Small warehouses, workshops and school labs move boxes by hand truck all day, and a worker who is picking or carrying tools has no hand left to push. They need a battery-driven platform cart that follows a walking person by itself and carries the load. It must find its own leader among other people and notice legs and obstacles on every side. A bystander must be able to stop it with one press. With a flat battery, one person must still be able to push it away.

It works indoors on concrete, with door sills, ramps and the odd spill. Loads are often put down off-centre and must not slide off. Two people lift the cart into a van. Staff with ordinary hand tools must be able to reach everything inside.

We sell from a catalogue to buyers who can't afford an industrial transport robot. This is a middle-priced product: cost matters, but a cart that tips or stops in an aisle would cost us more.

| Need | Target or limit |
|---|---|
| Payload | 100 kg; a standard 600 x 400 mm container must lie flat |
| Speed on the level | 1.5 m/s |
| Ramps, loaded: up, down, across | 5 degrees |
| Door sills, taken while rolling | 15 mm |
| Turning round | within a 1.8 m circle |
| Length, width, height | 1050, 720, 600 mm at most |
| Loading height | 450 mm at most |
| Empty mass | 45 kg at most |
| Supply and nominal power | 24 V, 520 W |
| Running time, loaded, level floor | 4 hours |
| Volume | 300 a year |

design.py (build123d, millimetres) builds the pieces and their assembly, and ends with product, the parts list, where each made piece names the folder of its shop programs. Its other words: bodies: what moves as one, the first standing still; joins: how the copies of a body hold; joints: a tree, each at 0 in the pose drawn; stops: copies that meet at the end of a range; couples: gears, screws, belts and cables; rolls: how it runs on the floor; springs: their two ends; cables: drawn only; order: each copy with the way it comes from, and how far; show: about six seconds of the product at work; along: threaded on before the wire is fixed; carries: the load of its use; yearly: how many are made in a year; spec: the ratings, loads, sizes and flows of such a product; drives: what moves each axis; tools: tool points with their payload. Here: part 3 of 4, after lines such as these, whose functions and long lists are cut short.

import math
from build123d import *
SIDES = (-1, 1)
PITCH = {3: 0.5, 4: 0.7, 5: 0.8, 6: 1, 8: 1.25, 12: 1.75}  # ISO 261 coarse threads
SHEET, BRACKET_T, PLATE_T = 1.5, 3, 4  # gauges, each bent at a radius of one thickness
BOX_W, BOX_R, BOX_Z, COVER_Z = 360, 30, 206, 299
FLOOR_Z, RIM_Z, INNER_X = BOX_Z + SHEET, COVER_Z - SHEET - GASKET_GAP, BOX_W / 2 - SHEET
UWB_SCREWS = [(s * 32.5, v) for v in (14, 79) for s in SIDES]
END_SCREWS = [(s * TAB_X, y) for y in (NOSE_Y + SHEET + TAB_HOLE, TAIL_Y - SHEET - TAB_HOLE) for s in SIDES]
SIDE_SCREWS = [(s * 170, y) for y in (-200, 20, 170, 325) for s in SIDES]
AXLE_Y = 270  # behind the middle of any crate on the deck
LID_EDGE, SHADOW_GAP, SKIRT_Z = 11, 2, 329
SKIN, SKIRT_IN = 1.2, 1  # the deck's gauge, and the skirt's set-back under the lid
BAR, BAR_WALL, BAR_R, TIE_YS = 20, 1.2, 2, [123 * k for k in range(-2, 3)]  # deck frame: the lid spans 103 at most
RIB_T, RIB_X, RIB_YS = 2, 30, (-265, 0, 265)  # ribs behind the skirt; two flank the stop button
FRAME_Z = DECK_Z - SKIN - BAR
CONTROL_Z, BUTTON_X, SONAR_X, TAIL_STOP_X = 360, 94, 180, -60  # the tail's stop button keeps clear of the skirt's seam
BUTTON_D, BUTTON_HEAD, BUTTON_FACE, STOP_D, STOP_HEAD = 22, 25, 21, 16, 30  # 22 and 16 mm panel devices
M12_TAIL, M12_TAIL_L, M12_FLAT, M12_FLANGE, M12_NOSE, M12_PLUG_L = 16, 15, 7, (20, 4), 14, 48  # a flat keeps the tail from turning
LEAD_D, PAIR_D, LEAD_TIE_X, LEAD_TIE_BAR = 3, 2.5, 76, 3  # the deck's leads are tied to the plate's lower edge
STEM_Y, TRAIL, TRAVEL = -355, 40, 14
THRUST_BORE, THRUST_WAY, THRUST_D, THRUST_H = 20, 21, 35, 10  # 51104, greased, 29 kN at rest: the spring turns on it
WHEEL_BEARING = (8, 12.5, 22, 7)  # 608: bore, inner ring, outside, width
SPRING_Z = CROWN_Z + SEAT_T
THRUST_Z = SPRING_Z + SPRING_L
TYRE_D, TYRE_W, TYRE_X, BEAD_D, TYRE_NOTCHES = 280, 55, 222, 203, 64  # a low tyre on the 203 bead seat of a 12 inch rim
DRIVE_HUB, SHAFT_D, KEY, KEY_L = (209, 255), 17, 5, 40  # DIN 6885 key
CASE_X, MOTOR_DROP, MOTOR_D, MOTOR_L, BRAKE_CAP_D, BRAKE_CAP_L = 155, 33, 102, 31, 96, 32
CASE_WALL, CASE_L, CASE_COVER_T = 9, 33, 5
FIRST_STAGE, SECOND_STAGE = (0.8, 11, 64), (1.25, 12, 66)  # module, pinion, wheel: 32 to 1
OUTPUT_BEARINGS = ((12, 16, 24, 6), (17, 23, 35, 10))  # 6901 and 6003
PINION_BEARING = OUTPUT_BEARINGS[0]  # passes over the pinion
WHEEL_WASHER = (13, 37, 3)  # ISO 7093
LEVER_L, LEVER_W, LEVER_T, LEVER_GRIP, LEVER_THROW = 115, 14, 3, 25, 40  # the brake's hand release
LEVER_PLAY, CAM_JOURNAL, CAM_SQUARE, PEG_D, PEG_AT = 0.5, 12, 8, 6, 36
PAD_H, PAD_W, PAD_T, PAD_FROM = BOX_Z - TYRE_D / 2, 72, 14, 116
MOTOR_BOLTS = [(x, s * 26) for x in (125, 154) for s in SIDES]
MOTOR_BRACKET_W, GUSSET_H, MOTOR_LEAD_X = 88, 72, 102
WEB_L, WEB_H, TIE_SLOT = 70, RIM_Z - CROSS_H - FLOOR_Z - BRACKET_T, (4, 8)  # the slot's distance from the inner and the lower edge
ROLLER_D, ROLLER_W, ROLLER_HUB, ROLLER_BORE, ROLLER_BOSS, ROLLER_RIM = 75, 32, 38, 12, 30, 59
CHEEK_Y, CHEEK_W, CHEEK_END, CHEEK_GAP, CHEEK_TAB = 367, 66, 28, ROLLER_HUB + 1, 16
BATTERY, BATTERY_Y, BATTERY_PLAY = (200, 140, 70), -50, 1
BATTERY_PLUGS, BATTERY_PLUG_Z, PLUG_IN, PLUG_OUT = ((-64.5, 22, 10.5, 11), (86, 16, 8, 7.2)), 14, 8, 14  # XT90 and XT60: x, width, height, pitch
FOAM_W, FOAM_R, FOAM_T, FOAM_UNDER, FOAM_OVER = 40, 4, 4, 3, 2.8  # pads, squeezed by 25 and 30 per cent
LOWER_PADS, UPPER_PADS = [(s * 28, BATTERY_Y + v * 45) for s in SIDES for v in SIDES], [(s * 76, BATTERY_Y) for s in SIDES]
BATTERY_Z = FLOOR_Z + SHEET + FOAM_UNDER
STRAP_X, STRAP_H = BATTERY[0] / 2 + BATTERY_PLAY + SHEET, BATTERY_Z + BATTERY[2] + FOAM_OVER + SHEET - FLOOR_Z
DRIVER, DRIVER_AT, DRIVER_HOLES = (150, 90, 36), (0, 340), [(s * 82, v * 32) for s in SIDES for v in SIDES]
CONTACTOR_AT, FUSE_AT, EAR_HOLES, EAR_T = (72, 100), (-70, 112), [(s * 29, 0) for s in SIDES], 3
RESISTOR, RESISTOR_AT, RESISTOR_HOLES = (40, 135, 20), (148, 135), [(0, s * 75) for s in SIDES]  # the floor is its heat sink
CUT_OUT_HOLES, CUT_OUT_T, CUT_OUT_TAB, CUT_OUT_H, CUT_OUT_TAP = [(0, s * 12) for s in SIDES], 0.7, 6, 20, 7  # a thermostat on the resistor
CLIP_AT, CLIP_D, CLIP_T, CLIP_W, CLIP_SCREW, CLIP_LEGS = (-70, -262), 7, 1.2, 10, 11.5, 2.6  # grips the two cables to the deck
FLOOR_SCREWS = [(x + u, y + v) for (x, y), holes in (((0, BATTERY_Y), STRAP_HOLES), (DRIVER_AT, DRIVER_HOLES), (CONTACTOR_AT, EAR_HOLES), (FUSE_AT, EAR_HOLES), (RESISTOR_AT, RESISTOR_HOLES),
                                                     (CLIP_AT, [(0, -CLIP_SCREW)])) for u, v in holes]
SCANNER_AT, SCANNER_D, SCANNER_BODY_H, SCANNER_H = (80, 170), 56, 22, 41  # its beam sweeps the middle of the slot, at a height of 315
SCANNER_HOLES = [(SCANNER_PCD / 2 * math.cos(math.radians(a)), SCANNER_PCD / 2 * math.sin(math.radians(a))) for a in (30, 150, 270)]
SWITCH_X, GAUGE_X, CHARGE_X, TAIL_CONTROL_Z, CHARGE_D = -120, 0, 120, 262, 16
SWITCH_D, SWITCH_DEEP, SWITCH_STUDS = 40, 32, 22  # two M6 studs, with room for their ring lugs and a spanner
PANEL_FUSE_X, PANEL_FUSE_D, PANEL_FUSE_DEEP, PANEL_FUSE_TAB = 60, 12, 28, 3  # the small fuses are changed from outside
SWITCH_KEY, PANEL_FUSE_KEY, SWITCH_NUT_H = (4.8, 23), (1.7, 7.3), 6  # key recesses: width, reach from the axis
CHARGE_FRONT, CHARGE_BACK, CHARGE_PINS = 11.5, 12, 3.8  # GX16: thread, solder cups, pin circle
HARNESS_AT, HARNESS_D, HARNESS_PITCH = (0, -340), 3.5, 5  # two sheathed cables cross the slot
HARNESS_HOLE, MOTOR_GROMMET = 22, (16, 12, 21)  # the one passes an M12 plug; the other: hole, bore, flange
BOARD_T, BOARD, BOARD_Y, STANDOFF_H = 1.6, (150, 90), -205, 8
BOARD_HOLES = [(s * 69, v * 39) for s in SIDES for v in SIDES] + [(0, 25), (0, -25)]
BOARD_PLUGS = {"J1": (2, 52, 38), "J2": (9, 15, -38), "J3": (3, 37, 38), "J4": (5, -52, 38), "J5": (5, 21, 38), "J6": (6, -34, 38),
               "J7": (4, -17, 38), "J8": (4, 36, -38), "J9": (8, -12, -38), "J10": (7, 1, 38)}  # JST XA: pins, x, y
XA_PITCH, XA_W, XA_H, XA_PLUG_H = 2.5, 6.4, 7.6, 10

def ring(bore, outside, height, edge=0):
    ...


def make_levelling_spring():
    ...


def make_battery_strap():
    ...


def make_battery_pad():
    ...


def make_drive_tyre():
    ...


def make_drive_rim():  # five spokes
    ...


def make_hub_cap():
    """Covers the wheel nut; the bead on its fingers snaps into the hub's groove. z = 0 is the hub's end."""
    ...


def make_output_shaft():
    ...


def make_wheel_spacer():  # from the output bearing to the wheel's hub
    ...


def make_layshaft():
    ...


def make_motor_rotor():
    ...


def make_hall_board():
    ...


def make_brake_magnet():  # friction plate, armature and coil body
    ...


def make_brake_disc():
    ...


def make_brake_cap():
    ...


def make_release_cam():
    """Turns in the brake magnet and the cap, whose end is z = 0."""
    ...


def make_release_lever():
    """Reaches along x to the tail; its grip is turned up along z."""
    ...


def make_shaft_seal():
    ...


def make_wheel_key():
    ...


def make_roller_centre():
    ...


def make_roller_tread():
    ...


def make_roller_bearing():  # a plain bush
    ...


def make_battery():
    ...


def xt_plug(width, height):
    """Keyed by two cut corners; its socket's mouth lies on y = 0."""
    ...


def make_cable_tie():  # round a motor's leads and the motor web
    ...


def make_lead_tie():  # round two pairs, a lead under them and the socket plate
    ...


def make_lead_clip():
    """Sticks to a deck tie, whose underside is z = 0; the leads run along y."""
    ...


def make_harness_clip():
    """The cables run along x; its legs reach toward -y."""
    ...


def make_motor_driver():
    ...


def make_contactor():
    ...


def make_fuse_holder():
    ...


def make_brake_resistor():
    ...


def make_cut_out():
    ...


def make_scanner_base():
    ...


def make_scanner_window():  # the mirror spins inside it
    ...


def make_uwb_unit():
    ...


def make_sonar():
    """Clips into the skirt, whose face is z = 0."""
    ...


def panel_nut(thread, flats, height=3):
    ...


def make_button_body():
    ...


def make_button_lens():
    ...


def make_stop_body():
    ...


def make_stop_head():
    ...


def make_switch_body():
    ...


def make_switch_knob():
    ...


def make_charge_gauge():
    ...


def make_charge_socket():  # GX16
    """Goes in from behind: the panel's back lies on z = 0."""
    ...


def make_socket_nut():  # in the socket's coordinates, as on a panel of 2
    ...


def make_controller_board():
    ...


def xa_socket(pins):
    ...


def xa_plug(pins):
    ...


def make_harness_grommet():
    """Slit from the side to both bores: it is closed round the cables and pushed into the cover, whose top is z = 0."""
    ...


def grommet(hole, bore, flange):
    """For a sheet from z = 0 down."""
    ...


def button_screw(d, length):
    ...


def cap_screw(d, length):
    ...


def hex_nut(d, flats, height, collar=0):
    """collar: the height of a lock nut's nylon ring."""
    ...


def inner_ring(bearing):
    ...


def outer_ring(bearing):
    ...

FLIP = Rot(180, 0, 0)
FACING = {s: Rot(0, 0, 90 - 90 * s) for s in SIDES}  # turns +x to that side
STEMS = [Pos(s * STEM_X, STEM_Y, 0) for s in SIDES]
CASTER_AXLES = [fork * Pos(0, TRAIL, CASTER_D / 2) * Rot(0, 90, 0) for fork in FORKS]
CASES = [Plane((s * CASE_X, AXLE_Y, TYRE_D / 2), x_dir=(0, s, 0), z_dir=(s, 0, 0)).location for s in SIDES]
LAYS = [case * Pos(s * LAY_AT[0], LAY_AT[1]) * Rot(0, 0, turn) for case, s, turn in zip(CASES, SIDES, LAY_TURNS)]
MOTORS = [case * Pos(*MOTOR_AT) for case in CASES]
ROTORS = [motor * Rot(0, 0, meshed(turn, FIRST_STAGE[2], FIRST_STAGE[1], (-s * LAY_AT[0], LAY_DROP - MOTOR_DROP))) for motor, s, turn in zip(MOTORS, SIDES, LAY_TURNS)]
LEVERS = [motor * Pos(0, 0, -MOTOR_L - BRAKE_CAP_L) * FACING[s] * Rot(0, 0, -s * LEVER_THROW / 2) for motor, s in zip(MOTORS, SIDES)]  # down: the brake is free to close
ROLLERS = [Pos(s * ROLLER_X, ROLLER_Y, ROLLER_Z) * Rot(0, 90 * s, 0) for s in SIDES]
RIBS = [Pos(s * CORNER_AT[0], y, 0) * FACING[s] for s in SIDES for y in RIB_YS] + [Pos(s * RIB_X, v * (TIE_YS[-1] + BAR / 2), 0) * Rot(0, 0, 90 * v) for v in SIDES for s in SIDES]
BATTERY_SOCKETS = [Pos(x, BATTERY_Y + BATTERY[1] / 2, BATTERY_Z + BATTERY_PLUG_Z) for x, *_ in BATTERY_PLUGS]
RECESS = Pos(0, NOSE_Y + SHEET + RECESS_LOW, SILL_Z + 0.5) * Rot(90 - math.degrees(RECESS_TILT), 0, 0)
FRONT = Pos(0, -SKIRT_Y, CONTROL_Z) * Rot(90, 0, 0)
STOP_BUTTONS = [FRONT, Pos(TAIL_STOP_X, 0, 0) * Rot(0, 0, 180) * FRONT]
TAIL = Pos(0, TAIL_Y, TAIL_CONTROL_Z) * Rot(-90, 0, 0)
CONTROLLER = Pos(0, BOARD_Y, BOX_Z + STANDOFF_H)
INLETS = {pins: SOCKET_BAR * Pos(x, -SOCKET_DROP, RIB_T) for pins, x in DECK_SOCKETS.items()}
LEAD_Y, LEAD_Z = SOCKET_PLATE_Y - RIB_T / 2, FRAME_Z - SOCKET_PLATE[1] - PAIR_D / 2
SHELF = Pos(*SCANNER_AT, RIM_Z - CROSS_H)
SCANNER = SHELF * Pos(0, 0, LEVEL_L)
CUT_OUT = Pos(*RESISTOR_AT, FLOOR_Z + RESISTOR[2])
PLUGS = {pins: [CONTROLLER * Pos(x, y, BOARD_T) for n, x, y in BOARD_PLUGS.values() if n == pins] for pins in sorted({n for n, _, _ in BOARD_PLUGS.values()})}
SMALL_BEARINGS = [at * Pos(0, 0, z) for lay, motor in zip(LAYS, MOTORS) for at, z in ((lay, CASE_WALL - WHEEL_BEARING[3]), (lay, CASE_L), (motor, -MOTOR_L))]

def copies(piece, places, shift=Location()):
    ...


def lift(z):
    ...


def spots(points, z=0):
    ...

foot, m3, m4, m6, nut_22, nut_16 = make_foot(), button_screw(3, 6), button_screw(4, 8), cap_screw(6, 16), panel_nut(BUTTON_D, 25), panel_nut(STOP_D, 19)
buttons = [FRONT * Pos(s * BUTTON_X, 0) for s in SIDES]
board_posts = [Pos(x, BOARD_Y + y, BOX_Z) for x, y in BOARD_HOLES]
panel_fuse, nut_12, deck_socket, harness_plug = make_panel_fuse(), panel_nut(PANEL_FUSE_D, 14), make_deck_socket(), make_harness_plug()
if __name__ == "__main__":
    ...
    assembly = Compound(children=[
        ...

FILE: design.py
        *copies(make_hall_board(), MOTORS, lift(WHEEL_BEARING[3] - MOTOR_L)),  # Hall board
        *copies(make_motor_rotor(), ROTORS),  # Motor rotor
        *copies(make_brake_magnet(), MOTORS, lift(-MOTOR_L)),  # Brake magnet
        *copies(make_brake_disc(), ROTORS, lift(-MOTOR_L)),  # Brake disc
        *copies(make_brake_cap(), MOTORS, lift(-MOTOR_L)),  # Brake cap
        *copies(make_release_cam(), LEVERS),  # Release cam
        *copies(make_release_lever(), LEVERS, lift(-LEVER_PLAY - LEVER_T)),  # Release lever
        *copies(make_layshaft(), LAYS),  # Layshaft
        *copies(make_output_shaft(), CASES),  # Output shaft
        *copies(outer_ring(WHEEL_BEARING), SMALL_BEARINGS),  # Gear bearing outer
        *copies(inner_ring(WHEEL_BEARING), SMALL_BEARINGS),  # Gear bearing inner
        *copies(outer_ring(PINION_BEARING), MOTORS, lift(CASE_WALL - PINION_BEARING[3])),  # Pinion bearing outer
        *copies(inner_ring(PINION_BEARING), MOTORS, lift(CASE_WALL - PINION_BEARING[3])),  # Pinion bearing inner
        *copies(outer_ring(OUTPUT_BEARINGS[0]), CASES, lift(CASE_WALL - OUTPUT_BEARINGS[0][3])),  # Tail bearing outer
        *copies(inner_ring(OUTPUT_BEARINGS[0]), CASES, lift(CASE_WALL - OUTPUT_BEARINGS[0][3])),  # Tail bearing inner
        *copies(outer_ring(OUTPUT_BEARINGS[1]), CASES, lift(CASE_L)),  # Output bearing outer
        *copies(inner_ring(OUTPUT_BEARINGS[1]), CASES, lift(CASE_L)),  # Output bearing inner
        *copies(make_shaft_seal(), CASES, lift(CASE_L + OUTPUT_BEARINGS[1][3])),  # Shaft seal
        *copies(make_wheel_spacer(), CASES, lift(CASE_L + OUTPUT_BEARINGS[1][3])),  # Wheel spacer
        *copies(m6, [Pos(s * x, AXLE_Y + y, FLOOR_Z + BRACKET_T) for s in SIDES for x, y in MOTOR_BOLTS]),  # Motor screw
        *copies(make_wheel_key(), CASES, Pos(0, SHAFT_D / 2 - 3, sum(DRIVE_HUB) / 2 - CASE_X) * Rot(-90, 0, 90)),  # Wheel key
        *copies(make_drive_rim(), CASES, lift(TYRE_X - CASE_X)),  # Drive rim
        *copies(make_drive_tyre(), CASES, lift(TYRE_X - CASE_X)),  # Drive tyre
        *copies(ring(*WHEEL_WASHER), CASES, lift(DRIVE_HUB[1] - CASE_X)),  # Wheel washer
        *copies(hex_nut(12, 18, 10.8, 3.6), CASES, lift(DRIVE_HUB[1] - CASE_X + WHEEL_WASHER[2])),  # Wheel nut
        *copies(make_hub_cap(), CASES, lift(DRIVE_HUB[1] - CASE_X)),  # Hub cap
        *copies(make_roller_centre(), ROLLERS, lift(-ROLLER_HUB / 2)),  # Roller centre
        *copies(make_roller_tread(), ROLLERS, lift(-ROLLER_HUB / 2)),  # Roller tread
        *copies(make_roller_bearing(), ROLLERS, lift(-ROLLER_HUB / 2)),  # Roller bush
        *copies(ring(8.2, ROLLER_BORE - 0.2, CHEEK_GAP), ROLLERS, lift(-CHEEK_GAP / 2)),  # Roller sleeve
        *copies(cap_screw(8, 60), ROLLERS, lift(CHEEK_GAP / 2 + BRACKET_T)),  # Roller screw
        *copies(hex_nut(8, 13, 6.8, 2.4), ROLLERS, FLIP * lift(CHEEK_GAP / 2 + BRACKET_T)),  # Roller nut

        *copies(make_battery_pad(), spots(LOWER_PADS, FLOOR_Z + SHEET) + spots(UPPER_PADS, FLOOR_Z + STRAP_H - SHEET - FOAM_T)),  # Battery pad
        Pos(0, BATTERY_Y, BATTERY_Z) * make_battery(),  # Battery-1
        BATTERY_SOCKETS[0] * xt_plug(*BATTERY_PLUGS[0][1:3]),  # Battery plug-1
        BATTERY_SOCKETS[1] * xt_plug(*BATTERY_PLUGS[1][1:3]),  # Charge plug-1
        Pos(0, BATTERY_Y, FLOOR_Z) * make_battery_strap(),  # Battery strap-1

        Pos(*DRIVER_AT, FLOOR_Z) * make_motor_driver(),  # Motor driver-1
        Pos(*CONTACTOR_AT, FLOOR_Z) * make_contactor(),  # Contactor-1
        Pos(*FUSE_AT, FLOOR_Z) * make_fuse_holder(),  # Fuse holder-1
        Pos(*RESISTOR_AT, FLOOR_Z) * make_brake_resistor(),  # Brake resistor-1
        CUT_OUT * make_cut_out(),  # Thermal cut-out-1
        *copies(m3, [CUT_OUT * at for at in spots(CUT_OUT_HOLES, CUT_OUT_T)]),  # Cut-out screw
        Pos(*CLIP_AT, FLOOR_Z) * make_harness_clip(),  # Harness clip-1
        *copies(button_screw(4, 6), spots(FLOOR_SCREWS[:4], FLOOR_Z + SHEET)),  # Strap screw
        *copies(m4, spots(FLOOR_SCREWS[4:-1], FLOOR_Z + EAR_T) + spots(FLOOR_SCREWS[-1:], FLOOR_Z + CLIP_LEGS)),  # Floor screw
        CONTROLLER * make_controller_board(),  # Controller board-1
        *copies(m3, board_posts, lift(STANDOFF_H + BOARD_T)),  # Board screw
        *copies(xa_socket(2), PLUGS[2]),  # Socket 2 way
        *copies(xa_socket(3), PLUGS[3]),  # Socket 3 way
        *copies(xa_socket(4), PLUGS[4]),  # Socket 4 way
        *copies(xa_socket(5), PLUGS[5]),  # Socket 5 way
        *copies(xa_socket(6), PLUGS[6]),  # Socket 6 way
        *copies(xa_socket(7), PLUGS[7]),  # Socket 7 way
        *copies(xa_socket(8), PLUGS[8]),  # Socket 8 way
        *copies(xa_socket(9), PLUGS[9]),  # Socket 9 way
        *copies(xa_plug(2), PLUGS[2]),  # Plug 2 way
        *copies(xa_plug(3), PLUGS[3]),  # Plug 3 way
        *copies(xa_plug(4), PLUGS[4]),  # Plug 4 way
        *copies(xa_plug(5), PLUGS[5]),  # Plug 5 way
        *copies(xa_plug(6), PLUGS[6]),  # Plug 6 way
        *copies(xa_plug(7), PLUGS[7]),  # Plug 7 way
        *copies(xa_plug(8), PLUGS[8]),  # Plug 8 way
        *copies(xa_plug(9), PLUGS[9]),  # Plug 9 way
        INLETS[8] * deck_socket,  # Sensor socket-1
        INLETS[8] * lift(-RIB_T) * nut_16,  # Sensor socket nut-1
        INLETS[8] * harness_plug,  # Sensor plug-1
        INLETS[4] * deck_socket,  # Stop socket-1
        INLETS[4] * lift(-RIB_T) * nut_16,  # Stop socket nut-1
        INLETS[4] * harness_plug,  # Stop plug-1
        *copies(make_lead_tie(), [Plane((s * LEAD_TIE_X, LEAD_Y, LEAD_Z), x_dir=(0, 0, 1), z_dir=(1, 0, 0)).location for s in SIDES]),  # Lead tie
        *copies(make_levelling_spring(), [SHELF * at for at in spots(SCANNER_HOLES)]),  # Levelling spring
        SCANNER * make_scanner_base(),  # Laser scanner-1
        SCANNER * lift(SCANNER_BODY_H) * make_scanner_window(),  # Scanner window-1
        RECESS * make_uwb_unit(),  # UWB unit-1
        *copies(button_screw(3, 20), [SCANNER * at for at in spots(SCANNER_HOLES, EAR_T)]),  # Scanner screw
        *copies(hex_nut(3, 5.5, 2.4), [SHELF * at for at in spots(SCANNER_HOLES, -BRACKET_T)], FLIP),  # Scanner lock nut
        *copies(button_screw(3, 8), [RECESS * at for at in spots(UWB_SCREWS)]),  # UWB screw
        *copies(make_sonar(), [FRONT * Pos(s * SONAR_X, 0) for s in SIDES]),  # Ultrasonic sensor
        *copies(make_button_body(), buttons),  # Lit button
        *copies(make_button_lens(), buttons, lift(0.2)),  # Button lens
        *copies(nut_22, buttons, lift(-SKIN)),  # Button nut
        *copies(make_stop_body(), STOP_BUTTONS),  # Stop button
        *copies(make_stop_head(), STOP_BUTTONS),  # Stop head
        *copies(nut_16, STOP_BUTTONS, lift(-SKIN)),  # Stop nut
        *copies(make_lead_clip(), [Pos(TAIL_STOP_X, y, FRAME_Z) for y in TIE_YS[1:]]),  # Lead clip
        TAIL * Pos(SWITCH_X, 0) * make_switch_body(),  # Main switch-1
        TAIL * Pos(SWITCH_X, 0, 5) * make_switch_knob(),  # Switch knob-1
        TAIL * Pos(SWITCH_X, 0, -SHEET) * panel_nut(SWITCH_D, 46, SWITCH_NUT_H),  # Switch nut-1
        TAIL * Pos(-PANEL_FUSE_X, 0) * panel_fuse,  # Logic fuse-1
        TAIL * Pos(-PANEL_FUSE_X, 0, -SHEET) * nut_12,  # Logic fuse nut-1
        TAIL * Pos(PANEL_FUSE_X, 0) * panel_fuse,  # Charge fuse-1
        TAIL * Pos(PANEL_FUSE_X, 0, -SHEET) * nut_12,  # Charge fuse nut-1
        TAIL * Pos(GAUGE_X, 0) * make_charge_gauge(),  # Charge gauge-1
        TAIL * Pos(GAUGE_X, 0, -SHEET) * nut_22,  # Gauge nut-1
        TAIL * Pos(CHARGE_X, 0, -SHEET) * make_charge_socket(),  # Charge socket-1
        TAIL * Pos(CHARGE_X, 0, -2) * make_socket_nut(),  # Socket nut-1
        Pos(*HARNESS_AT, COVER_Z) * make_harness_grommet(),  # Harness grommet-1
        *copies(grommet(*MOTOR_GROMMET), [Pos(s * MOTOR_LEAD_X, AXLE_Y, FLOOR_Z) for s in SIDES]),  # Motor grommet
        *copies(make_cable_tie(), [Pos(s * MOTOR_LEAD_X, AXLE_Y, FLOOR_Z + BRACKET_T + TIE_SLOT[1]) * FACING[s] for s in SIDES]),  # Cable tie
    ])


# ---------------------------------------------------------------- product
GREY, YELLOW, BLACK = "#6e6e6e paint", "#dcbe1e paint", "#2b2b2b paint"
GEARMOTOR = "brushless gear motor 24 V 250 W, 32:1, with Hall sensors, holding brake, and hand release with microswitch"
DRIVE_WHEEL, CASTER_WHEEL = "pneumatic wheel on a 12 inch rim, 280 x 55, keyed bore 17, with hub cap, 100 kg", "caster wheel 150 x 45, rubber tyre on a nylon hub, 60 kg"
LIT_BUTTON, STOP = "push switch with a blue lit face, 22 mm, lamp 5 V 0.1 W, 5 A", "mushroom stop switch, 16 mm with locating lug, short, twist release, 2 NC, 5 A"
MAIN_SWITCH, GAUGE, CHARGE = "battery isolator switch 40 mm with locating lug, 48 V 100 A", "panel charge gauge 22 mm, 24 V", "GX aviation connector, 16 mm panel socket, 3 pins, 125 V, 7 A"
PACK = "lithium-ion battery pack 24 V 20 Ah, 7 in series, 60 A peak, with protection board, thermistor, XT90 plug and a diode-blocked XT60 charge port"
LOGIC_FUSE, CHARGE_FUSE = (f"panel fuse holder 12 mm with locating lug, 32 V, with fuse 5 x 20, {amps} A" for amps in (3.15, 8))
ROLLER = "solid wheel 75 x 32, bore 12, plain bearing, rubber, 50 kg"
SCANNER_NAME, THRUST = "360 degree laser scanner, 5 V 2 W, 12 m", "single-direction thrust ball bearing 51104, 20 x 35 x 10, greased"
M12_NAMES = {"Sensor": "M12 A, 8 pins, IP67, 30 V, 2 A", "Stop": "M12 A, 4 pins, IP67, 250 V, 4 A"}
NAMES = ("left", "right")


def made(name, material, finish):
    return {name: {"folder": name.lower().replace(" ", "_"), "material": material, "finish": finish}}


def unit(name, material, finish, grams, *threads):
    return {"bought": name, "material": material, "finish": finish, "grams": grams, **({"threads": list(threads)} if threads else {})}


def thread(male, d, start, end, pitch=None):
    return {"male": male, "d": d, "pitch": pitch or PITCH[d], "from": list(start), "to": list(end)}


def barrel(d, pitch=1):
    return thread(True, d, (0, 0, 0), (0, 0, -12), pitch)


def ring_nut(name, d, grams, start=0, end=-3, pitch=1):
    return unit(name, "brass", "nickel", grams, thread(False, d, (0, 0, start), (0, 0, end), pitch))


def some(name, last, first=1):
    return [f"{name}-{k}" for k in range(first, last + 1)]


def of(k, *names, each=1):
    """The copies of these pieces on side k (0 left, 1 right)."""
    return [copy for name in names for copy in some(name, each * (k + 1), each * k + 1)]


def put(what, way=None, travel=60):
    return {"put": [what] if isinstance(what, str) else what, **({"from": list(way), "travel": travel} if way else {})}


def group(name, *steps):
    return {"group": name, "steps": list(steps)}


def at(place, x=0, y=0, z=0):
    return [round(v, 3) for v in (place * Pos(x, y, z)).position]


def axis(place, sign=1):
    return [round(sign * v, 6) for v in place.z_axis.direction]


ABOVE, BELOW, AHEAD, BEHIND = (0, 0, 1), (0, 0, -1), (0, -1, 0), (0, 1, 0)
PAD_THREADS = [thread(False, 6, (y, PAD_H, x - CASE_X), (y, PAD_H - PAD_T + 1, x - CASE_X)) for x, y in MOTOR_BOLTS]
pieces = {
    **{name: spec for piece in ("Tub", "Nose wall", "Tail wall", "Nose recess", "Nose sill", "Battery tray", "Skirt", "Skirt corner", "Lid rim") for name, spec in made(piece, "steel DC01", GREY).items()},
    **{name: spec for piece in ("Cover tab", "Crossmember", "Post bush", "Caster bracket", "Motor bracket", "Motor web", "Roller cheek", "Scanner shelf", "Deck rail", "Deck tie", "Deck bush", "Socket plate", "Deck rib", "Corner plate", "Lid")
       for name, spec in made(piece, "mild steel S235", GREY).items()},
    **made("Chassis cover", "aluminium 5052-H32", GREY), **made("Post", "aluminium 6061-T6", "#6e6e6e anodised aluminium"), **made("Battery strap", "steel DC01", "zinc steel"),
    **made("Battery pad", "foam", "black foam"), **made("Cover gasket", "foam", "black foam"),
    **made("Guard hoop", "mild steel S235", YELLOW), **made("Guard bar", "mild steel S235", YELLOW), **made("Guard panel", "steel DC01", YELLOW), **made("Side rail", "mild steel S235", BLACK),
    **made("Rail bar", "mild steel S235", BLACK), **made("Rail panel", "steel DC01", BLACK), **made("Deck strip", "rubber NR", "black rubber"),
    "Guard foot": {"folder": "foot", "material": "mild steel S235", "finish": YELLOW}, "Rail foot": {"folder": "foot", "material": "mild steel S235", "finish": BLACK},
    **made("Caster housing", "aluminium 6061-T6", GREY), **made("Swivel sleeve", "alloy steel 42CrMo4", "blackened steel"),
    **made("Fork", "aluminium A356", BLACK), **made("Caster stem", "alloy steel 42CrMo4", "blackened steel"),
    **made("Spring seat", "free-cutting steel 11SMnPb30", "blackened steel"), **made("Buffer", "rubber NR", "black rubber"), **made("Caster spring", "spring steel", "blackened steel"),
    **made("Caster axle", "steel C45", "blackened steel"), **made("Controller board", "FR4", "green"), **made("Levelling spring", "spring steel", "blackened steel"),
    "Clinch nut M3": {"bought": "CLINCH M3"}, "Clinch nut M4": {"bought": "CLINCH M4"}, "Standoff": {"bought": "STANDOFF M3x8"},
    "Cover screw": {"bought": "ISO7380 M3x8", "finish": "zinc steel"}, "UWB screw": {"bought": "ISO7380 M3x8", "finish": "zinc steel"},
    "Scanner screw": {"bought": "ISO7380 M3x20"}, "Scanner lock nut": {"bought": "ISO4032 M3"}, "Board screw": {"bought": "ISO7380 M3x6"}, "Cut-out screw": {"bought": "ISO7380 M3x6"},
    "Strap screw": {"bought": "ISO7380 M4x6"}, "Floor screw": {"bought": "ISO7380 M4x8"}, "Guard screw": {"bought": "ISO7380 M5x12", "finish": YELLOW}, "Rail screw": {"bought": "ISO7380 M5x12", "finish": "blackened steel"},
    "Housing screw": {"bought": "ISO4762 M6x16"}, "Housing washer": {"bought": "ISO7089 M6"}, "Housing dowel": {"bought": "ISO2338 5x12"},
    "Motor screw": {"bought": "ISO4762 M6x16"}, "Post screw": {"bought": "ISO4762 M8x120"}, "Roller screw": {"bought": "ISO4762 M8x60"}, "Roller nut": {"bought": "ISO7040 M8"},
    "Stem screw": {"bought": "ISO7380 M6x12"}, "Axle screw": {"bought": "ISO10642 M5x12", "finish": "blackened steel"},
    "Wheel washer": unit("large or penny washer ISO7093 M12, 37 x 3, zinc steel", "steel", "zinc steel", 22.2), "Wheel nut": {"bought": "ISO7040 M12"},
    "Wheel bearing outer": {"bought": "BEARING 608"}, "Wheel bearing inner": {"bought": "BEARING 608"},
    **{f"Thrust bearing {part}": unit(THRUST, "bearing steel 100Cr6", "bright steel", grams) for part, grams in (("upper", 14.8), ("lower", 24.2))},
    "Stem washer": unit("large or penny washer ISO7093 M6, 18 x 1.6, zinc steel", "steel", "zinc steel", 2.8),
    "Guide bush": unit("wrapped composite bush 14 x 16 x 15", "mild steel strip with sintered bronze and PTFE lining", "tin-plated steel", 5.3),
    "Flanged bush": unit("flanged composite bush 14 x 16 x 12, flange 22", "mild steel strip with sintered bronze and PTFE lining", "tin-plated steel", 5.6),
    "Caster cap": {**unit("hole plug 25 mm, flat head 30, panel 0.8 to 3.2", "pa66", "#565656 plastic", 1.95), "flexible": True},
    "Hub spacer": unit("steel spacer sleeve 8.1 x 12 x 26", "steel", "zinc steel", 12.5), "Axle spacer": unit("steel spacer sleeve 8.1 x 12 x 4", "steel", "zinc steel", 2),
    "Wheel key": unit("parallel key DIN6885 A 5 x 5 x 40, steel C45", "steel C45", "bright steel", 7.6),
    "Caster tyre": unit(CASTER_WHEEL, "rubber", "#2a2a2a rubber", 330), "Caster hub": unit(CASTER_WHEEL, "pa6", "#9a9a9a plastic", 110),
    "Drive tyre": unit(DRIVE_WHEEL, "rubber", "#222222 rubber", 540), "Drive rim": unit(DRIVE_WHEEL, "aluminium", "#a8a8a8 paint", 900), "Hub cap": unit(DRIVE_WHEEL, "PP", "black plastic", 14),
    "Roller centre": unit(ROLLER, "pa6", "black plastic", 49), "Roller tread": unit(ROLLER, "rubber", "black rubber", 65), "Roller bush": unit(ROLLER, "pa6", "grey plastic", 9),
    "Roller sleeve": unit("steel spacer sleeve 8.2 x 11.8 x 39", "steel", "zinc steel", 17),
    **{f"{side} gear case": unit(GEARMOTOR, "aluminium", BLACK, 620, *PAD_THREADS) for side in ("Left", "Right")},
    **{f"{side} gear cover": unit(GEARMOTOR, "aluminium", BLACK, 190) for side in ("Left", "Right")},
    "Gear cover screw": unit(GEARMOTOR, "steel", "blackened steel", 1.6), "Motor shell": unit(GEARMOTOR, "aluminium", BLACK, 200), "Motor stator": unit(GEARMOTOR, "electrical steel", "copper", 470),
    "Hall board": unit(GEARMOTOR, "FR4", "green plastic", 6), "Motor rotor": unit(GEARMOTOR, "steel", "bright steel", 270), "Brake magnet": unit(GEARMOTOR, "steel", "zinc steel", 400),
    "Brake disc": unit(GEARMOTOR, "steel", "brown plastic", 25), "Brake cap": unit(GEARMOTOR, "ABS", "#222222 plastic", 40), "Layshaft": unit(GEARMOTOR, "steel", "bright steel", 150),
    "Output shaft": unit(GEARMOTOR, "steel", "bright steel", 590, thread(True, 12, (0, 0, DRIVE_HUB[1] - CASE_X - 2), (0, 0, DRIVE_HUB[1] - CASE_X + 19))),
    **{f"{name} bearing {part}": unit(GEARMOTOR, "steel", "bright steel", grams) for name, masses in (("Gear", (8, 4)), ("Pinion", (7, 4)), ("Tail", (7, 4)), ("Output", (26, 13))) for part, grams in zip(("outer", "inner"), masses)},
    "Shaft seal": unit(GEARMOTOR, "rubber NBR", "black rubber", 5), "Wheel spacer": unit(GEARMOTOR, "steel", "bright steel", 21),
    "Release cam": unit(GEARMOTOR, "steel", "zinc steel", 32), "Release lever": unit(GEARMOTOR, "steel", "blackened steel", 48),
    "Battery": unit(PACK, "PVC", "#2563b8 plastic", 3300), "Battery plug": unit(PACK, "pa6", "yellow plastic", 8), "Charge plug": unit(PACK, "pa6", "yellow plastic", 4),
    "Logic fuse": unit(LOGIC_FUSE, "PA6", "black plastic", 6, barrel(PANEL_FUSE_D)), "Logic fuse nut": ring_nut(LOGIC_FUSE, PANEL_FUSE_D, 1.4),
    "Charge fuse": unit(CHARGE_FUSE, "PA6", "black plastic", 6, barrel(PANEL_FUSE_D)), "Charge fuse nut": ring_nut(CHARGE_FUSE, PANEL_FUSE_D, 1.4),
    "Motor driver": unit("dual brushless motor driver 24 V, 2 x 15 A, 2 x 30 A peak, CAN, enable input, brake chopper", "aluminium", "black anodised aluminium", 520),
    "Brake resistor": unit("brake resistor in an aluminium case tapped for a thermostat, 2.2 ohm, 100 W", "aluminium", "aluminium", 220,
                           *[thread(False, 3, (x, y, RESISTOR[2]), (x, y, RESISTOR[2] - CUT_OUT_TAP)) for x, y in CUT_OUT_HOLES]),
    "Thermal cut-out": unit("thermal cut-out with flange, bimetal thermostat, opens at 90 C, 10 A", "bakelite", "black plastic", 6),
    "Contactor": unit("DC contactor 100 A, coil 24 V 4 W", "PBT", "black plastic", 190), "Fuse holder": unit("MIDI fuse holder with fuse 40 A 32 V", "PA6", "#b02020 plastic", 45),
    "Laser scanner": unit(SCANNER_NAME, "ABS", "black plastic", 80), "Scanner window": unit(SCANNER_NAME, "PC", "#301010 plastic", 30),
    "UWB unit": unit("UWB radio locator, range and bearing, 5 V 1 W", "ABS", "#262626 plastic", 60, *[thread(False, 3, (x, y, -SHEET), (x, y, -SHEET - 7)) for x, y in UWB_SCREWS]),
    "Ultrasonic sensor": unit("ultrasonic range sensor, snap-in, 5 V 0.1 W", "ABS", "#1e1c1a plastic", 9),
    "Lit button": unit(LIT_BUTTON, "stainless steel 304", "stainless steel", 29, barrel(BUTTON_D)), "Button lens": unit(LIT_BUTTON, "PC", "#2848ff plastic", 1), "Button nut": ring_nut(LIT_BUTTON, BUTTON_D, 5),
    "Stop button": unit(STOP, "pa6", "black plastic", 10, barrel(STOP_D)), "Stop head": unit(STOP, "pa6", "#7a1420 plastic", 6), "Stop nut": ring_nut(STOP, STOP_D, 2),
    "Main switch": unit(MAIN_SWITCH, "pa6", "black plastic", 95, barrel(SWITCH_D, 1.5)), "Switch knob": unit(MAIN_SWITCH, "pa6", "red plastic", 12), "Switch nut": ring_nut(MAIN_SWITCH, SWITCH_D, 29, end=-SWITCH_NUT_H, pitch=1.5),
    "Charge gauge": unit(GAUGE, "PC", "black plastic", 15, barrel(BUTTON_D)), "Gauge nut": ring_nut(GAUGE, BUTTON_D, 5),
    "Charge socket": unit(CHARGE, "zinc", "nickel", 12, thread(True, CHARGE_D, (0, 0, 0), (0, 0, CHARGE_FRONT), 1)), "Socket nut": ring_nut(CHARGE, CHARGE_D, 1.4, 2, 4),
    **{f"{part} {pins} way": unit(f"JST XA connector with latch, {pins} way, 3 A", "pa6", "white plastic", 0.12 * pins) for pins in PLUGS for part in ("Socket", "Plug")},
    **{name: spec for job, kind in M12_NAMES.items() for pair in [f"screw-locked connector pair, panel half with pins and potted leads, moulded cable half, {kind}"] for name, spec in (
        (f"{job} socket", unit(pair, "brass", "nickel", 21, thread(True, M12_TAIL, (0, 0, 0), (0, 0, -M12_TAIL_L), 1.5), thread(True, 12, (0, 0, M12_FLANGE[1]), (0, 0, M12_NOSE), 1))),
        (f"{job} socket nut", ring_nut(pair, M12_TAIL, 2.8, pitch=1.5)),
        (f"{job} plug", unit(pair, "brass", "black plastic", 14, thread(False, 12, (0, 0, M12_FLANGE[1] + 1), (0, 0, M12_NOSE), 1))))},
    "Lead clip": {**unit("self-adhesive cable clip, nylon, 12 x 12, for two leads of 2.5", "pa66", "black plastic", 0.35), "flexible": True},
    "Harness clip": {**unit("nylon P-clip 7 mm, 10 wide, M4, black", "pa66", "black plastic", 0.7), "flexible": True},
    "Harness grommet": {**unit("split cable entry grommet for a 22 mm hole, two cables of 3.5, 1.5 mm panel", "rubber", "grey rubber", 2.3), "flexible": True},
    "Motor grommet": {**unit("rubber grommet for a 16 mm hole, 16 x 12, 1.5 mm panel", "rubber", "black rubber", 1.4), "flexible": True},
    **{name: {**unit("cable tie 3.6 x 140, nylon, 180 N", "pa66", "natural white nylon", 0.7), "flexible": True} for name in ("Cable tie", "Lead tie")},
}

bodies, joints, couples, drives, stops, springs, joins = {"frame": ["Tub-1"]}, [], [], [], [], [], []
caster_steps, drive_steps, TIES = [], [], some("Deck tie", len(TIE_YS))
for k, (side, s) in enumerate(zip(NAMES, SIDES)):
    n, out, hand = k + 1, (s, 0, 0), side.capitalize()
    gear_inner, thrust = of(k, "Gear bearing inner", each=3), of(k, "Thrust bearing upper", "Thrust bearing lower")
    wheel_outer, wheel_inner = of(k, "Wheel bearing outer", each=2), of(k, "Wheel bearing inner", each=2)
    side_ribs, end_ribs = of(k, "Deck rib", each=3), of(k + 3, "Deck rib", each=2)
    guides, dowels = of(k, "Guide bush", "Flanged bush"), of(k, "Housing dowel", each=2)
    bodies |= {
        f"{side} wheel": of(k, "Output shaft", "Tail bearing inner", "Output bearing inner", "Wheel spacer", "Wheel key", "Drive rim", "Drive tyre", "Wheel washer", "Wheel nut", "Hub cap"),
        f"{side} layshaft": of(k, "Layshaft") + gear_inner[:2],
        f"{side} rotor": of(k, "Motor rotor", "Brake disc", "Pinion bearing inner") + gear_inner[2:],
        f"{side} brake lever": of(k, "Release cam", "Release lever"),
        f"{side} roller": of(k, "Roller centre", "Roller tread", "Roller bush"),
        f"{side} swivel": thrust[1:],
        f"{side} fork": of(k, "Fork", "Caster stem", "Spring seat", "Buffer", "Stem washer", "Stem screw", "Caster axle", "Hub spacer") + of(k, "Axle spacer", "Axle screw", each=2) + wheel_inner,
        f"{side} caster wheel": of(k, "Caster hub", "Caster tyre") + wheel_outer}
    joints += [
        {"name": f"{side} wheel", "type": "hinge", "on": "frame", "moves": f"{side} wheel", "at": at(CASES[k], z=CASE_L), "axis": [1, 0, 0]},
        {"name": f"{side} layshaft", "type": "hinge", "on": "frame", "moves": f"{side} layshaft", "at": at(LAYS[k], z=CASE_L), "axis": [1, 0, 0]},
        {"name": f"{side} rotor", "type": "hinge", "on": "frame", "moves": f"{side} rotor", "at": at(MOTORS[k]), "axis": [1, 0, 0]},
        {"name": f"{side} brake lever", "type": "hinge", "on": "frame", "moves": f"{side} brake lever", "at": at(LEVERS[k]), "axis": [1, 0, 0], "range": [0, LEVER_THROW],
         "holds_by": of(k, "Release cam", "Brake magnet")},
        {"name": f"{side} roller", "type": "hinge", "on": "frame", "moves": f"{side} roller", "at": at(ROLLERS[k]), "axis": [1, 0, 0]},
        {"name": f"{side} swivel", "type": "hinge", "on": "frame", "moves": f"{side} swivel", "at": at(STEMS[k], z=THRUST_Z + THRUST_H / 2), "axis": [0, 0, 1]},
        {"name": f"{side} spring", "type": "slide", "on": f"{side} swivel", "moves": f"{side} fork", "at": at(STEMS[k], z=THRUST_Z), "axis": [0, 0, 1], "range": [0, TRAVEL]},
        {"name": f"{side} caster wheel", "type": "hinge", "on": f"{side} fork", "moves": f"{side} caster wheel", "at": at(CASTER_AXLES[k]), "axis": axis(CASTER_AXLES[k])}]
    couples += [
        {"follows": f"{side} layshaft", "drive": f"{side} wheel", "ratio": -SECOND_STAGE[2] / SECOND_STAGE[1], "between": of(k, "Layshaft", "Output shaft")},
        {"follows": f"{side} rotor", "drive": f"{side} layshaft", "ratio": -FIRST_STAGE[2] / FIRST_STAGE[1], "between": of(k, "Motor rotor", "Layshaft")}]
    drives += [{"joint": f"{side} wheel", "by": of(k, "Motor stator", "Motor rotor"), "rated": 22, "peak": 50, "speed": 614, "brake": True}]  # 0.73 N m x 32 x 0.94 at 1.5 m/s; the peak at 30 A
    stops += [{"joint": f"{side} spring", "at": 0, "between": [f"Stem washer-{n}", guides[1]]}, {"joint": f"{side} spring", "at": TRAVEL, "between": of(k, "Buffer", "Swivel sleeve")},
              *[{"joint": f"{side} brake lever", "at": end, "between": of(k, "Release lever", "Brake cap")} for end in (0, LEVER_THROW)]]
    springs += [{"copy": f"Caster spring-{n}", "from": [f"{side} fork", at(STEMS[k], z=SPRING_Z)], "to": [f"{side} swivel", at(STEMS[k], z=THRUST_Z)]}]
    joins += [[*of(k, "Caster stem", "Fork"), "press"], [*of(k, "Caster cap", "Caster housing"), "snap"], *[[copy, f"Caster housing-{n}", "press"] for copy in of(k, "Swivel sleeve") + dowels],
              *[[copy, f"Caster hub-{n}", "press"] for copy in wheel_outer], *[[copy, f"Swivel sleeve-{n}", "press"] for copy in guides], [*of(k, "Hub cap", "Drive rim"), "snap"]]
    # MIG welds, stitched on sheet; the tray is spot-welded to the floor
    joins += [[f"Caster bracket-{n}", "Tub-1", "weld"], [f"Caster bracket-{n}", "Crossmember-1", "weld"], [f"Motor bracket-{n}", "Tub-1", "weld"], [f"Crossmember-{n}", "Tub-1", "weld"],
              *[[copy, f"Crossmember-{n}", "weld"] for copy in of(k, "Post bush", each=2)], *[[copy, ("Nose wall-1", "Tail wall-1")[k], "weld"] for copy in of(k, "Cover tab", each=2)],
              *[[f"Motor web-{n}", copy, "weld"] for copy in (f"Motor bracket-{n}", "Crossmember-2")], *[[copy, "Tub-1", "weld"] for copy in of(k, "Roller cheek", each=2)],
              *[[copy, f"Deck rail-{n}", "weld"] for copy in TIES + side_ribs + of(k, "Corner plate", each=2) + some("Deck bush", 4)[k::2]],
              *[[copy, TIES[-k], "weld"] for copy in end_ribs], *[[a, b, "weld"] for a, b in zip(of(k, "Corner plate", each=2), side_ribs[::2])],
              *[[copy, "Skirt-1", "weld"] for copy in of(k, "Deck rail") + side_ribs + end_ribs], *[[copy, "Lid-1", "weld"] for copy in of(k, "Deck rail") + side_ribs + end_ribs],
              *[[copy, f"Guard hoop-{n}", "weld"] for copy in of(k, "Guard bar", "Guard panel") + of(k, "Guard foot", each=2)], [*of(k, "Guard panel", "Guard bar"), "weld"],
              *[[copy, f"Side rail-{n}", "weld"] for copy in of(k, "Rail bar", "Rail panel") + of(k, "Rail foot", each=2)], [*of(k, "Rail panel", "Rail bar"), "weld"],
              [f"Ultrasonic sensor-{n}", "Skirt-1", "snap"], [f"Motor grommet-{n}", "Tub-1", "snap"], [*of(k, "Cable tie", "Motor web"), "tie"], [f"Lead tie-{n}", "Socket plate-1", "tie"]]
    near, far = axis(CASTER_AXLES[k], -1), axis(CASTER_AXLES[k])
    caster_steps += [
        group(f"{side} caster wheel", put(of(k, "Caster hub", "Caster tyre")), put([wheel_outer[0], wheel_inner[0]], near, 20), put(of(k, "Hub spacer"), far, 50), put([wheel_outer[1], wheel_inner[1]], far, 20),
              put(of(k, "Axle spacer", each=2)[0], near, 15), put(of(k, "Axle spacer", each=2)[1], far, 15)),
        group(f"{side} fork", put(of(k, "Fork")), put(of(k, "Caster stem"), BELOW, 220), put(f"@{side} caster wheel", BELOW, 120), put(of(k, "Caster axle"), far, 70),
              put(of(k, "Axle screw", each=2)[0], near, 20), put(of(k, "Axle screw", each=2)[1], far, 20), *[put(of(k, name), ABOVE, 90) for name in ("Spring seat", "Buffer", "Caster spring")]),
        group(f"{side} sleeve", put(of(k, "Swivel sleeve")), put(guides[0], BELOW, 15), put(guides[1], ABOVE, 30)),
        group(f"{side} caster", put(of(k, "Caster housing")), put(dowels, (-s, 0, 0), 15), put(f"@{side} sleeve", BELOW, 60), put(thrust, BELOW, 40), put(f"@{side} fork", BELOW, 80),
              *[put(of(k, name), ABOVE, 40) for name in ("Stem washer", "Stem screw", "Caster cap")]),
        put(f"@{side} caster", out, 80), *[put(of(k, name, each=4), (-s, 0, 0), 30) for name in ("Housing washer", "Housing screw")]]
    drive_steps += [
        group(f"{side} roller", put(of(k, "Roller centre", "Roller tread", "Roller bush")), put(of(k, "Roller sleeve"), out, 45)),
        put(f"@{side} roller", BELOW, 60), put(of(k, "Roller screw"), out, 70), put(of(k, "Roller nut"), (-s, 0, 0), 25),
        put([f"{hand} gear case-1", f"{hand} gear cover-1"] + of(k, "Gear cover screw", each=4) + of(k, "Gear bearing outer", "Gear bearing inner", each=3)
            + of(k, "Motor shell", "Motor stator", "Hall board", "Motor rotor", "Brake magnet", "Brake disc", "Brake cap", "Release cam", "Release lever", "Layshaft", "Output shaft", "Shaft seal", "Wheel spacer",
                 "Pinion bearing outer", "Pinion bearing inner", "Tail bearing outer", "Tail bearing inner", "Output bearing outer", "Output bearing inner"), BELOW, 50),
        put(of(k, "Motor screw", each=4), ABOVE, 120), put(of(k, "Wheel key"), ABOVE, 15), put(of(k, "Drive rim", "Drive tyre"), out, 90),
        *[put(of(k, name), out, 40) for name in ("Wheel washer", "Wheel nut", "Hub cap")]]

joins += [[a, b, "weld"] for a, b in (("Nose wall-1", "Tub-1"), ("Tail wall-1", "Tub-1"), ("Nose sill-1", "Nose wall-1"), ("Nose recess-1", "Nose wall-1"), ("Nose recess-1", "Nose sill-1"),
                                      ("Scanner shelf-1", "Crossmember-2"), ("Socket plate-1", TIES[0]), ("Battery tray-1", "Tub-1"), ("Lid rim-1", "Lid-1"), *[(copy, "Lid-1") for copy in TIES + some("Deck bush", 4)],
                                      *[(corner, "Skirt-1") for corner in some("Skirt corner", 4)])]
joins += [[copy, "Tub-1", "press"] for copy in some("Clinch nut M3", len(SIDE_SCREWS)) + some("Clinch nut M4", len(FLOOR_SCREWS)) + some("Standoff", len(BOARD_HOLES))]
joins += [[pad, "Battery tray-1" if k < len(LOWER_PADS) else "Battery strap-1", "glue"] for k, pad in enumerate(some("Battery pad", len(LOWER_PADS + UPPER_PADS)))]  # self-adhesive
joins += [["Harness grommet-1", "Chassis cover-1", "snap"], ["Cover gasket-1", "Chassis cover-1", "glue"]]  # self-adhesive too
joins += [[copy, "Lid-1", "glue"] for copy in some("Deck strip", len(TIE_YS))] + [[clip, tie, "glue"] for clip, tie in zip(some("Lead clip", len(TIE_YS) - 1), TIES[1:])]  # and these
SOCKETS, CONTROLLER_PLUGS = ([copy for pins, places in PLUGS.items() for copy in some(f"{part} {pins} way", len(places))] for part in ("Socket", "Plug"))
joins += [[copy, "Controller board-1", "solder"] for copy in SOCKETS]

# The faces that the caster and motor screws clamp are masked from the powder, so that nothing creeps under them. The wheel nuts are tightened to 50 N m.
# The scanner is levelled by its three screws, and their nuts are locked, before the cover goes on: its beam runs 19 above the box's rim all round, within 0.3 degrees.
# The two M12 plugs pass the cover's hole and are screwed to the deck while it is held above its posts; their slack goes back into the nose, and the split grommet closes the hole.
# Service: wheels come off outward, and the small fuses out of the tail. The grommet, four screws from above and those two plugs free the deck with its guards.
# Twelve more screws free the cover; all in the chassis is then reached from above.
order = [
    put("Tub-1"), put(some("Roller cheek", 4), BELOW, 20), put("Battery tray-1", ABOVE, 100), *[put(f"Motor bracket-{k + 1}", (-s, 0, 0.2), 40) for k, s in enumerate(SIDES)], put(some("Motor web", 2), ABOVE, 100),
    *[put(f"Caster bracket-{k + 1}", (-s, 0, 0), 40) for k, s in enumerate(SIDES)],
    group("front crossmember", put("Crossmember-1"), put(some("Post bush", 2), BELOW, 30)), put("@front crossmember", ABOVE, 40),
    group("rear crossmember", put("Crossmember-2"), put(some("Post bush", 4, 3), BELOW, 30), put("Scanner shelf-1", BELOW, 20)), put("@rear crossmember", ABOVE, 40),
    group("nose", put("Nose wall-1"), put("Nose sill-1", BEHIND, 40), put("Nose recess-1", ABOVE, 100), put(some("Cover tab", 2), BEHIND, 30)), put("@nose", AHEAD, 80),
    group("tail", put("Tail wall-1"), put(some("Cover tab", 4, 3), AHEAD, 30)), put("@tail", BEHIND, 60),
    *[{"put": some("Clinch nut M3", len(SIDE_SCREWS))[k::2], "path": [[0, 0, -10], [-30 * s, 0, 0], [0, 0, 40]]} for k, s in enumerate(SIDES)],
    put(some("Clinch nut M4", len(FLOOR_SCREWS)) + some("Standoff", len(BOARD_HOLES)), BELOW, 15), put(some("Motor grommet", 2), ABOVE, 15),
    *caster_steps, *drive_steps, {"put": some("Cable tie", 2), "in_place": "tied"},
    {"put": ["UWB unit-1"], "path": [[12 * v for v in axis(RECESS, -1)], [0, 30, 0], [0, 0, 100]]}, put(some("UWB screw", 4), axis(RECESS), 15),
    put(["Motor driver-1", "Contactor-1", "Fuse holder-1"], ABOVE, 100), {"put": ["Brake resistor-1"], "path": [[0, 0, 5], [-10, 0, 0], [0, 0, 100]]}, put("Harness clip-1", ABOVE, 100),
    put(some("Floor screw", len(FLOOR_SCREWS) - 4), ABOVE, 20), put("Thermal cut-out-1", ABOVE, 100), put(some("Cut-out screw", 2), ABOVE, 20),
    put(["Main switch-1", "Switch knob-1"], BEHIND), put(["Charge gauge-1", "Logic fuse-1", "Charge fuse-1"], BEHIND, 40),
    put(["Switch nut-1", "Gauge nut-1", "Logic fuse nut-1", "Charge fuse nut-1", "Charge socket-1"], AHEAD, 50), put("Socket nut-1", BEHIND, 15),
    group("controller", put("Controller board-1"), put(SOCKETS, ABOVE, 15)), put("@controller", ABOVE, 100), put(some("Board screw", len(BOARD_HOLES)), ABOVE, 15),
    put(some("Levelling spring", 3), ABOVE, 30), put(["Laser scanner-1", "Scanner window-1"], ABOVE), put(some("Scanner screw", 3), ABOVE, 25),
    put(some("Scanner lock nut", 3), BELOW, 10), put(CONTROLLER_PLUGS, ABOVE, 15),
    put(some("Battery pad", 4), ABOVE, 100), put("Battery-1", ABOVE, 100), group("strap", put("Battery strap-1"), put(some("Battery pad", 6, 5), BELOW, 90)), put("@strap", ABOVE, 100),
    put(some("Strap screw", 4), ABOVE, 20), put(["Battery plug-1", "Charge plug-1"], BEHIND, 15),
    group("cover", put("Chassis cover-1"), put("Cover gasket-1", BELOW, 10)), put("@cover", ABOVE),
    put(some("Cover screw", len(END_SCREWS + SIDE_SCREWS)), ABOVE, 15), put(some("Post", 4), ABOVE, 20),
    group("deck", put("Deck rail-1"), put(TIES, ABOVE, 30), put("Deck rail-2", ABOVE, 30), put(some("Deck bush", 4) + ["Socket plate-1"], BELOW, 30), put(some("Deck rib", len(RIBS)), ABOVE, 80),
          put(some("Corner plate", 4), ABOVE, 20), group("lid", put("Lid-1"), put("Lid rim-1", BELOW, 20)), put("@lid", ABOVE, 30), put("Skirt-1", BELOW, 80), put(some("Skirt corner", 4), BELOW, 20),
          put(some("Ultrasonic sensor", 2), AHEAD, 30), *[put(of(k, "Lit button", "Button lens"), AHEAD, 45) for k in (0, 1)], put(["Stop button-1", "Stop head-1"], AHEAD, 45), put(["Stop button-2", "Stop head-2"], BEHIND, 45),
          put(some("Button nut", 2) + ["Stop nut-1"], BEHIND, 45), put("Stop nut-2", AHEAD, 45), put(some("Lead clip", len(TIE_YS) - 1), BELOW, 20),
          put([f"{job} socket-1" for job in M12_NAMES], AHEAD, 20), put([f"{job} socket nut-1" for job in M12_NAMES], BEHIND, 20), {"put": some("Lead tie", 2), "in_place": "tied"},
          {"put": [f"{job} plug-1" for job in M12_NAMES], "path": [[0, -12, 0], [0, 0, -50]]}),
    put("@deck", ABOVE, 80), put(some("Post screw", 4), ABOVE, 130), {"put": ["Harness grommet-1"], "path": [[0, 0, 8], [0, -60, 0]]},
    *[step for k, s in enumerate(SIDES) for step in (
        group(f"guard {k + 1}", put(of(k, "Guard hoop")), put(of(k, "Guard bar"), BELOW, 40), put(of(k, "Guard panel"), (0, -s, 0), 30), put(of(k, "Guard foot", each=2), BELOW, 20)), put(f"@guard {k + 1}", ABOVE, 30),
        group(f"rail {k + 1}", put(of(k, "Side rail")), put(of(k, "Rail bar"), BELOW, 40), put(of(k, "Rail panel"), (-s, 0, 0), 30), put(of(k, "Rail foot", each=2), BELOW, 20)), put(f"@rail {k + 1}", ABOVE, 30))],
    put(some("Guard screw", 8) + some("Rail screw", 8), ABOVE, 20), put(some("Deck strip", len(TIE_YS)), ABOVE, 20)]

def lead(d, colour, *corners):
    """A cable on the frame, straight from corner to corner and bent round each."""
    points = [Vector(*p) for p in corners]
    ways = [(b - a).normalized() for a, b in zip(points, points[1:])]
    halves = [0] + [math.tan(math.radians(a.get_angle(b)) / 2) for a, b in zip(ways, ways[1:])] + [0]
    room = [(points[k + 1] - points[k]).length / (halves[k] + halves[k + 1] + 1e-6) * 0.95 for k in range(len(ways))]
    stations = [(points[0], ways[0])]
    for k in range(1, len(ways)):
        back = min(4 * d, room[k - 1], room[k]) * halves[k]
        stations += [(points[k] - ways[k - 1] * back, ways[k - 1]), (points[k] + ways[k] * back, ways[k])]
    stations.append((points[-1], ways[-1]))
    return {"d": d, "finish": f"{colour} rubber", "through": [["frame", [round(v, 2) for v in p], [round(v, 3) for v in way]] for p, way in stations]}


def from_controller(name, z, aside=0):
    """The first two corners of a lead: its plug, and the height at which it turns off."""
    x, y, top = at(CONTROLLER, BOARD_PLUGS[name][1] + aside, BOARD_PLUGS[name][2], BOARD_T + XA_PLUG_H)
    return (x, y, top), (x, y, z)


(PLUS, MINUS), (CHARGE_PLUS, CHARGE_MINUS) = [[at(socket, s * pitch / 2, PLUG_OUT) for s in SIDES] for socket, (*_, pitch) in zip(BATTERY_SOCKETS, BATTERY_PLUGS)]
(LOGIC_IN, LOGIC_OUT), (CHARGE_OUT, CHARGE_IN) = [[at(TAIL, s * PANEL_FUSE_X + v * PANEL_FUSE_TAB, 0, -PANEL_FUSE_DEEP - 6) for v in SIDES] for s in SIDES]
SWITCH_IN, SWITCH_OUT = [at(TAIL, SWITCH_X + s * SWITCH_STUDS / 2, 0, -SWITCH_DEEP - 10) for s in SIDES]
CUPS = [at(TAIL * Pos(CHARGE_X, 0) * Rot(0, 0, 120 * k), CHARGE_PINS, 0, -SHEET - CHARGE_BACK) for k in range(3)]
SOCKET_Y, SOCKET_Z = DRIVER_AT[1] - DRIVER[1] / 2 - 6, FLOOR_Z + 16
OUTLET_Z, STUD_Z, FUSE_Z = TYRE_D / 2 - MOTOR_DROP + BRAKE_CAP_D / 2 + 6, FLOOR_Z + 50, FLOOR_Z + 14
STUD_IN, STUD_OUT, LANE_X, LANE_Y = CONTACTOR_AT[0] + 10, CONTACTOR_AT[0] - 10, BATTERY[0] / 2 + 12, BATTERY_Y - BATTERY[1] / 2 - 18
(HARNESS_X, HARNESS_Y), (CLIP_X, CLIP_Y), CLIP_Z = HARNESS_AT, CLIP_AT, FLOOR_Z + CLIP_T + CLIP_D / 2
CHARGE_Z = 265  # between the contactor and the scanner's screws


def moved(point, **to):
    return tuple(to.get(name, value) for name, value in zip("xyz", point))


def up_from_motor(s, x, y, z):
    """The first two corners of a lead that rises from a motor through its grommet and its tie."""
    return [(s * (MOTOR_LEAD_X + x), AXLE_Y + y, height) for height in (OUTLET_Z, z)]


def past_battery(name, s, z, aside=0):
    """The first four corners of a lead from the controller's rear edge into the lane on side s of the battery."""
    plug, turn = from_controller(name, z, aside)
    return plug, turn, moved(turn, y=LANE_Y), (s * LANE_X, LANE_Y, z)


def to_deck(plug, pins, s):
    """The corners of a cable from the controller through the clip, round a loop of slack and up through the grommet to a socket of the deck."""
    y, x, nose = CLIP_Y - s * HARNESS_D / 2, HARNESS_X + s * HARNESS_PITCH / 2, at(INLETS[pins], z=M12_PLUG_L)
    floor = [(CLIP_X + 45, y, 249 + 3 * s), (CLIP_X + 20, y, CLIP_Z), (CLIP_X - 40 + 2 * s, y, CLIP_Z), (CLIP_X - 40 + 2 * s, HARNESS_Y, 228 - 2 * s), (x, HARNESS_Y, 228 - 2 * s)]
    return *from_controller(plug, 249 + 3 * s), *floor, (x, HARNESS_Y, COVER_Z + 13), (x - 16, HARNESS_Y + 15, COVER_Z + 18), (x - 14, HARNESS_Y + 28, SKIRT_Z + 8), moved(nose, y=nose[1] - 18), nose


def to_skirt(s, v, x):
    """The first corners of a lead from the deck's 8-pin socket through the tie on side s and on to x. In the tie it lies in front (v = -1), behind (1) or below (0)."""
    y, z = LEAD_Y + v * PAIR_D / 2, LEAD_Z - (v == 0) * LEAD_D
    tail, turn = at(INLETS[8], s * (3 - v * PAIR_D / 2), 1 - (v == 0) * LEAD_D, -M12_TAIL_L), (s * (LEAD_TIE_X - 12 + v * PAIR_D / 2), LEAD_Y + 44 + 8 * s + v * PAIR_D / 2, z)
    return tail, moved(turn, x=tail[0]), turn, moved(turn, y=y), (x, y, z)


# Rails (all routes, but for the leads that cross the slot):
#   24 V drive rail, 25 A rated, 60 A peak, 6 mm2: battery > 40 A fuse > main switch > contactor > motor driver > battery.
#     From 29.6 V, 4.23 V a cell, the driver's chopper turns braking current into the 2.2 ohm resistor (1.5 mm2), so that a full pack takes none.
#   24 V logic rail, 1.3 A, 0.34 mm2: main switch > 3.15 A fuse > charge gauge, and J1.1 (2 A fuse, reverse diode, suppressor) > J1.2 > battery minus. It feeds the buzzer and the converters.
#   Stop, first channel, 24 V, 0.8 A: logic rail > J10 > the resistor's 90 C cut-out > J2 > 4-pin M12 > one NC contact of each stop button, in series > contactor coil (J3) and brake coils (J4, J5),
#     each with a low-side switch. A hot resistor thus opens the contactor and sets the brakes.
#     It also charges the driver's capacitors (J3) through a switch, a 0.14 A PTC, a diode and 33 ohm. The processor closes that switch for 0.5 s, and the contactor only if the bus has reached 20 V.
#   Stop, second channel: the driver's enable input (J6) > the microswitches of both brake levers (J4, J5) > J2 > 4-pin M12 > the other NC contact of each stop button > ground.
#     The channels' pins alternate in both plugs, so that a short between neighbours bridges no contact.
#     The processor reads both channels, and doesn't restart if they differ or if the driver's voltage stays up after a stop.
#     After a stop the left button restarts; the right one lifts the brakes, with the contactor open, for pushing by hand. Without power the two levers under the tail do that.
#   5 V, 0.8 A, from the controller's converter: laser scanner (J7), UWB unit (J8), gate buffer, and through a 0.2 A PTC, J9 and the 8-pin M12 the ultrasonic sensors and the buttons' lamps.
#     3.3 V, 0.1 A: processor, tilt sensor and CAN.
#   Charging, 29.4 V, 5 A, 1 mm2: charge socket > 8 A fuse > the pack's charge port, whose diode keeps the socket's pins dead; the third pin inhibits driving (J10).
# Slope, by the controller's tilt sensor: over 3 degrees the cart keeps to 1 m/s and 0.3 m/s2, so that braking returns under 100 W and 3.5 A.
#   At 10 degrees nose up, 7 nose down or 6 across, with its own braking taken out of the reading, it stops, sounds and only backs off. Up to 15 it climbs nose up with a centred load, at 0.3 m/s while the tag's key is held.
# Each motor has three phases of 2.5 mm2 (30 A peak) and a Hall lead to its channel of the driver, which takes its orders by CAN (J6).
cables = [
    lead(5.5, "red", PLUS, moved(PLUS, y=48), (FUSE_AT[0], 66, FUSE_Z), (FUSE_AT[0], FUSE_AT[1] - 33, FUSE_Z)),
    lead(5.5, "red", (FUSE_AT[0], FUSE_AT[1] + 33, FUSE_Z), (FUSE_AT[0], 158, FUSE_Z), (FUSE_AT[0], 195, TAIL_CONTROL_Z), (FUSE_AT[0], 290, TAIL_CONTROL_Z), moved(SWITCH_IN, y=345), SWITCH_IN),
    lead(5.5, "red", SWITCH_OUT, moved(SWITCH_OUT, y=345), (STUD_IN, 170, STUD_Z), (STUD_IN, CONTACTOR_AT[1] + 3, STUD_Z)),
    lead(5.5, "red", (STUD_OUT, CONTACTOR_AT[1] + 3, STUD_Z), (STUD_OUT, 135, STUD_Z), (20, 215, SOCKET_Z), (20, SOCKET_Y, SOCKET_Z)),
    lead(5.5, "black", MINUS, moved(MINUS, y=50), (-20, 95, SOCKET_Z), (-20, SOCKET_Y, SOCKET_Z)),
    *[lead(2.6, "white", (x, RESISTOR_AT[1] + RESISTOR[1] / 2, z), (x, y, z), (34 + 2 * s, y, z), (34 + 2 * s, SOCKET_Y, z))
      for s in SIDES for x, y, z in [(RESISTOR_AT[0] + 10 * s, 217 + 2 * s, FLOOR_Z + 8)]],
    *[lead(1.6, "orange", *past_battery("J10", 1, z, (s - 2) * XA_PITCH), (LANE_X, 90, z), moved(tab, z=z), tab) for s in SIDES for z, tab in [(272 + 2 * s, at(CUT_OUT, s * CUT_OUT_TAB, 0, CUT_OUT_H))]],
    lead(2.2, "red", CHARGE_PLUS, moved(CHARGE_PLUS, y=50), moved(CHARGE_PLUS, y=50, z=CHARGE_Z), moved(CHARGE_PLUS, y=300, z=CHARGE_Z), moved(CHARGE_OUT, y=345), CHARGE_OUT),
    lead(2.2, "red", CHARGE_IN, moved(CHARGE_IN, x=CUPS[0][0]), CUPS[0]),
    lead(2.2, "black", CHARGE_MINUS, moved(CHARGE_MINUS, y=50), moved(CHARGE_MINUS, y=50, z=CHARGE_Z), moved(CHARGE_MINUS, y=325, z=CHARGE_Z), moved(CUPS[1], y=360), CUPS[1]),
    lead(1.6, "yellow", *past_battery("J10", 1, 260, 2 * XA_PITCH), (LANE_X, 150, 266), (94, 190, 271), (94, 320, 271), moved(CUPS[2], y=355), CUPS[2]),
    lead(1.6, "red", moved(SWITCH_OUT, x=SWITCH_OUT[0] + 3, y=LOGIC_IN[1]), LOGIC_IN),
    lead(1.6, "red", *past_battery("J1", -1, 272, -XA_PITCH / 2), (-LANE_X, 120, 272), (-85, 190, 272), (-85, 300, 272), moved(LOGIC_OUT, y=345), moved(LOGIC_OUT, y=LOGIC_OUT[1] - 2)),
    lead(1.6, "black", *past_battery("J1", -1, 266, XA_PITCH / 2), (-LANE_X, 44, 266), (MINUS[0] + 3.8, 44, 266), moved(MINUS, x=MINUS[0] + 3.8, y=44, z=MINUS[2] + 2), moved(MINUS, x=MINUS[0] + 3.8, z=MINUS[2] + 2)),
    lead(1.6, "red", LOGIC_OUT, moved(LOGIC_OUT, x=GAUGE_X - 3), at(TAIL, GAUGE_X - 3, 0, -26)),
    lead(1.6, "black", at(TAIL, GAUGE_X + 3, 0, -26), (GAUGE_X + 3, 360, TAIL_CONTROL_Z), (-12, 300, 250), (-12, 275, 250), (-12, 275, SOCKET_Z), (-12, SOCKET_Y, SOCKET_Z)),
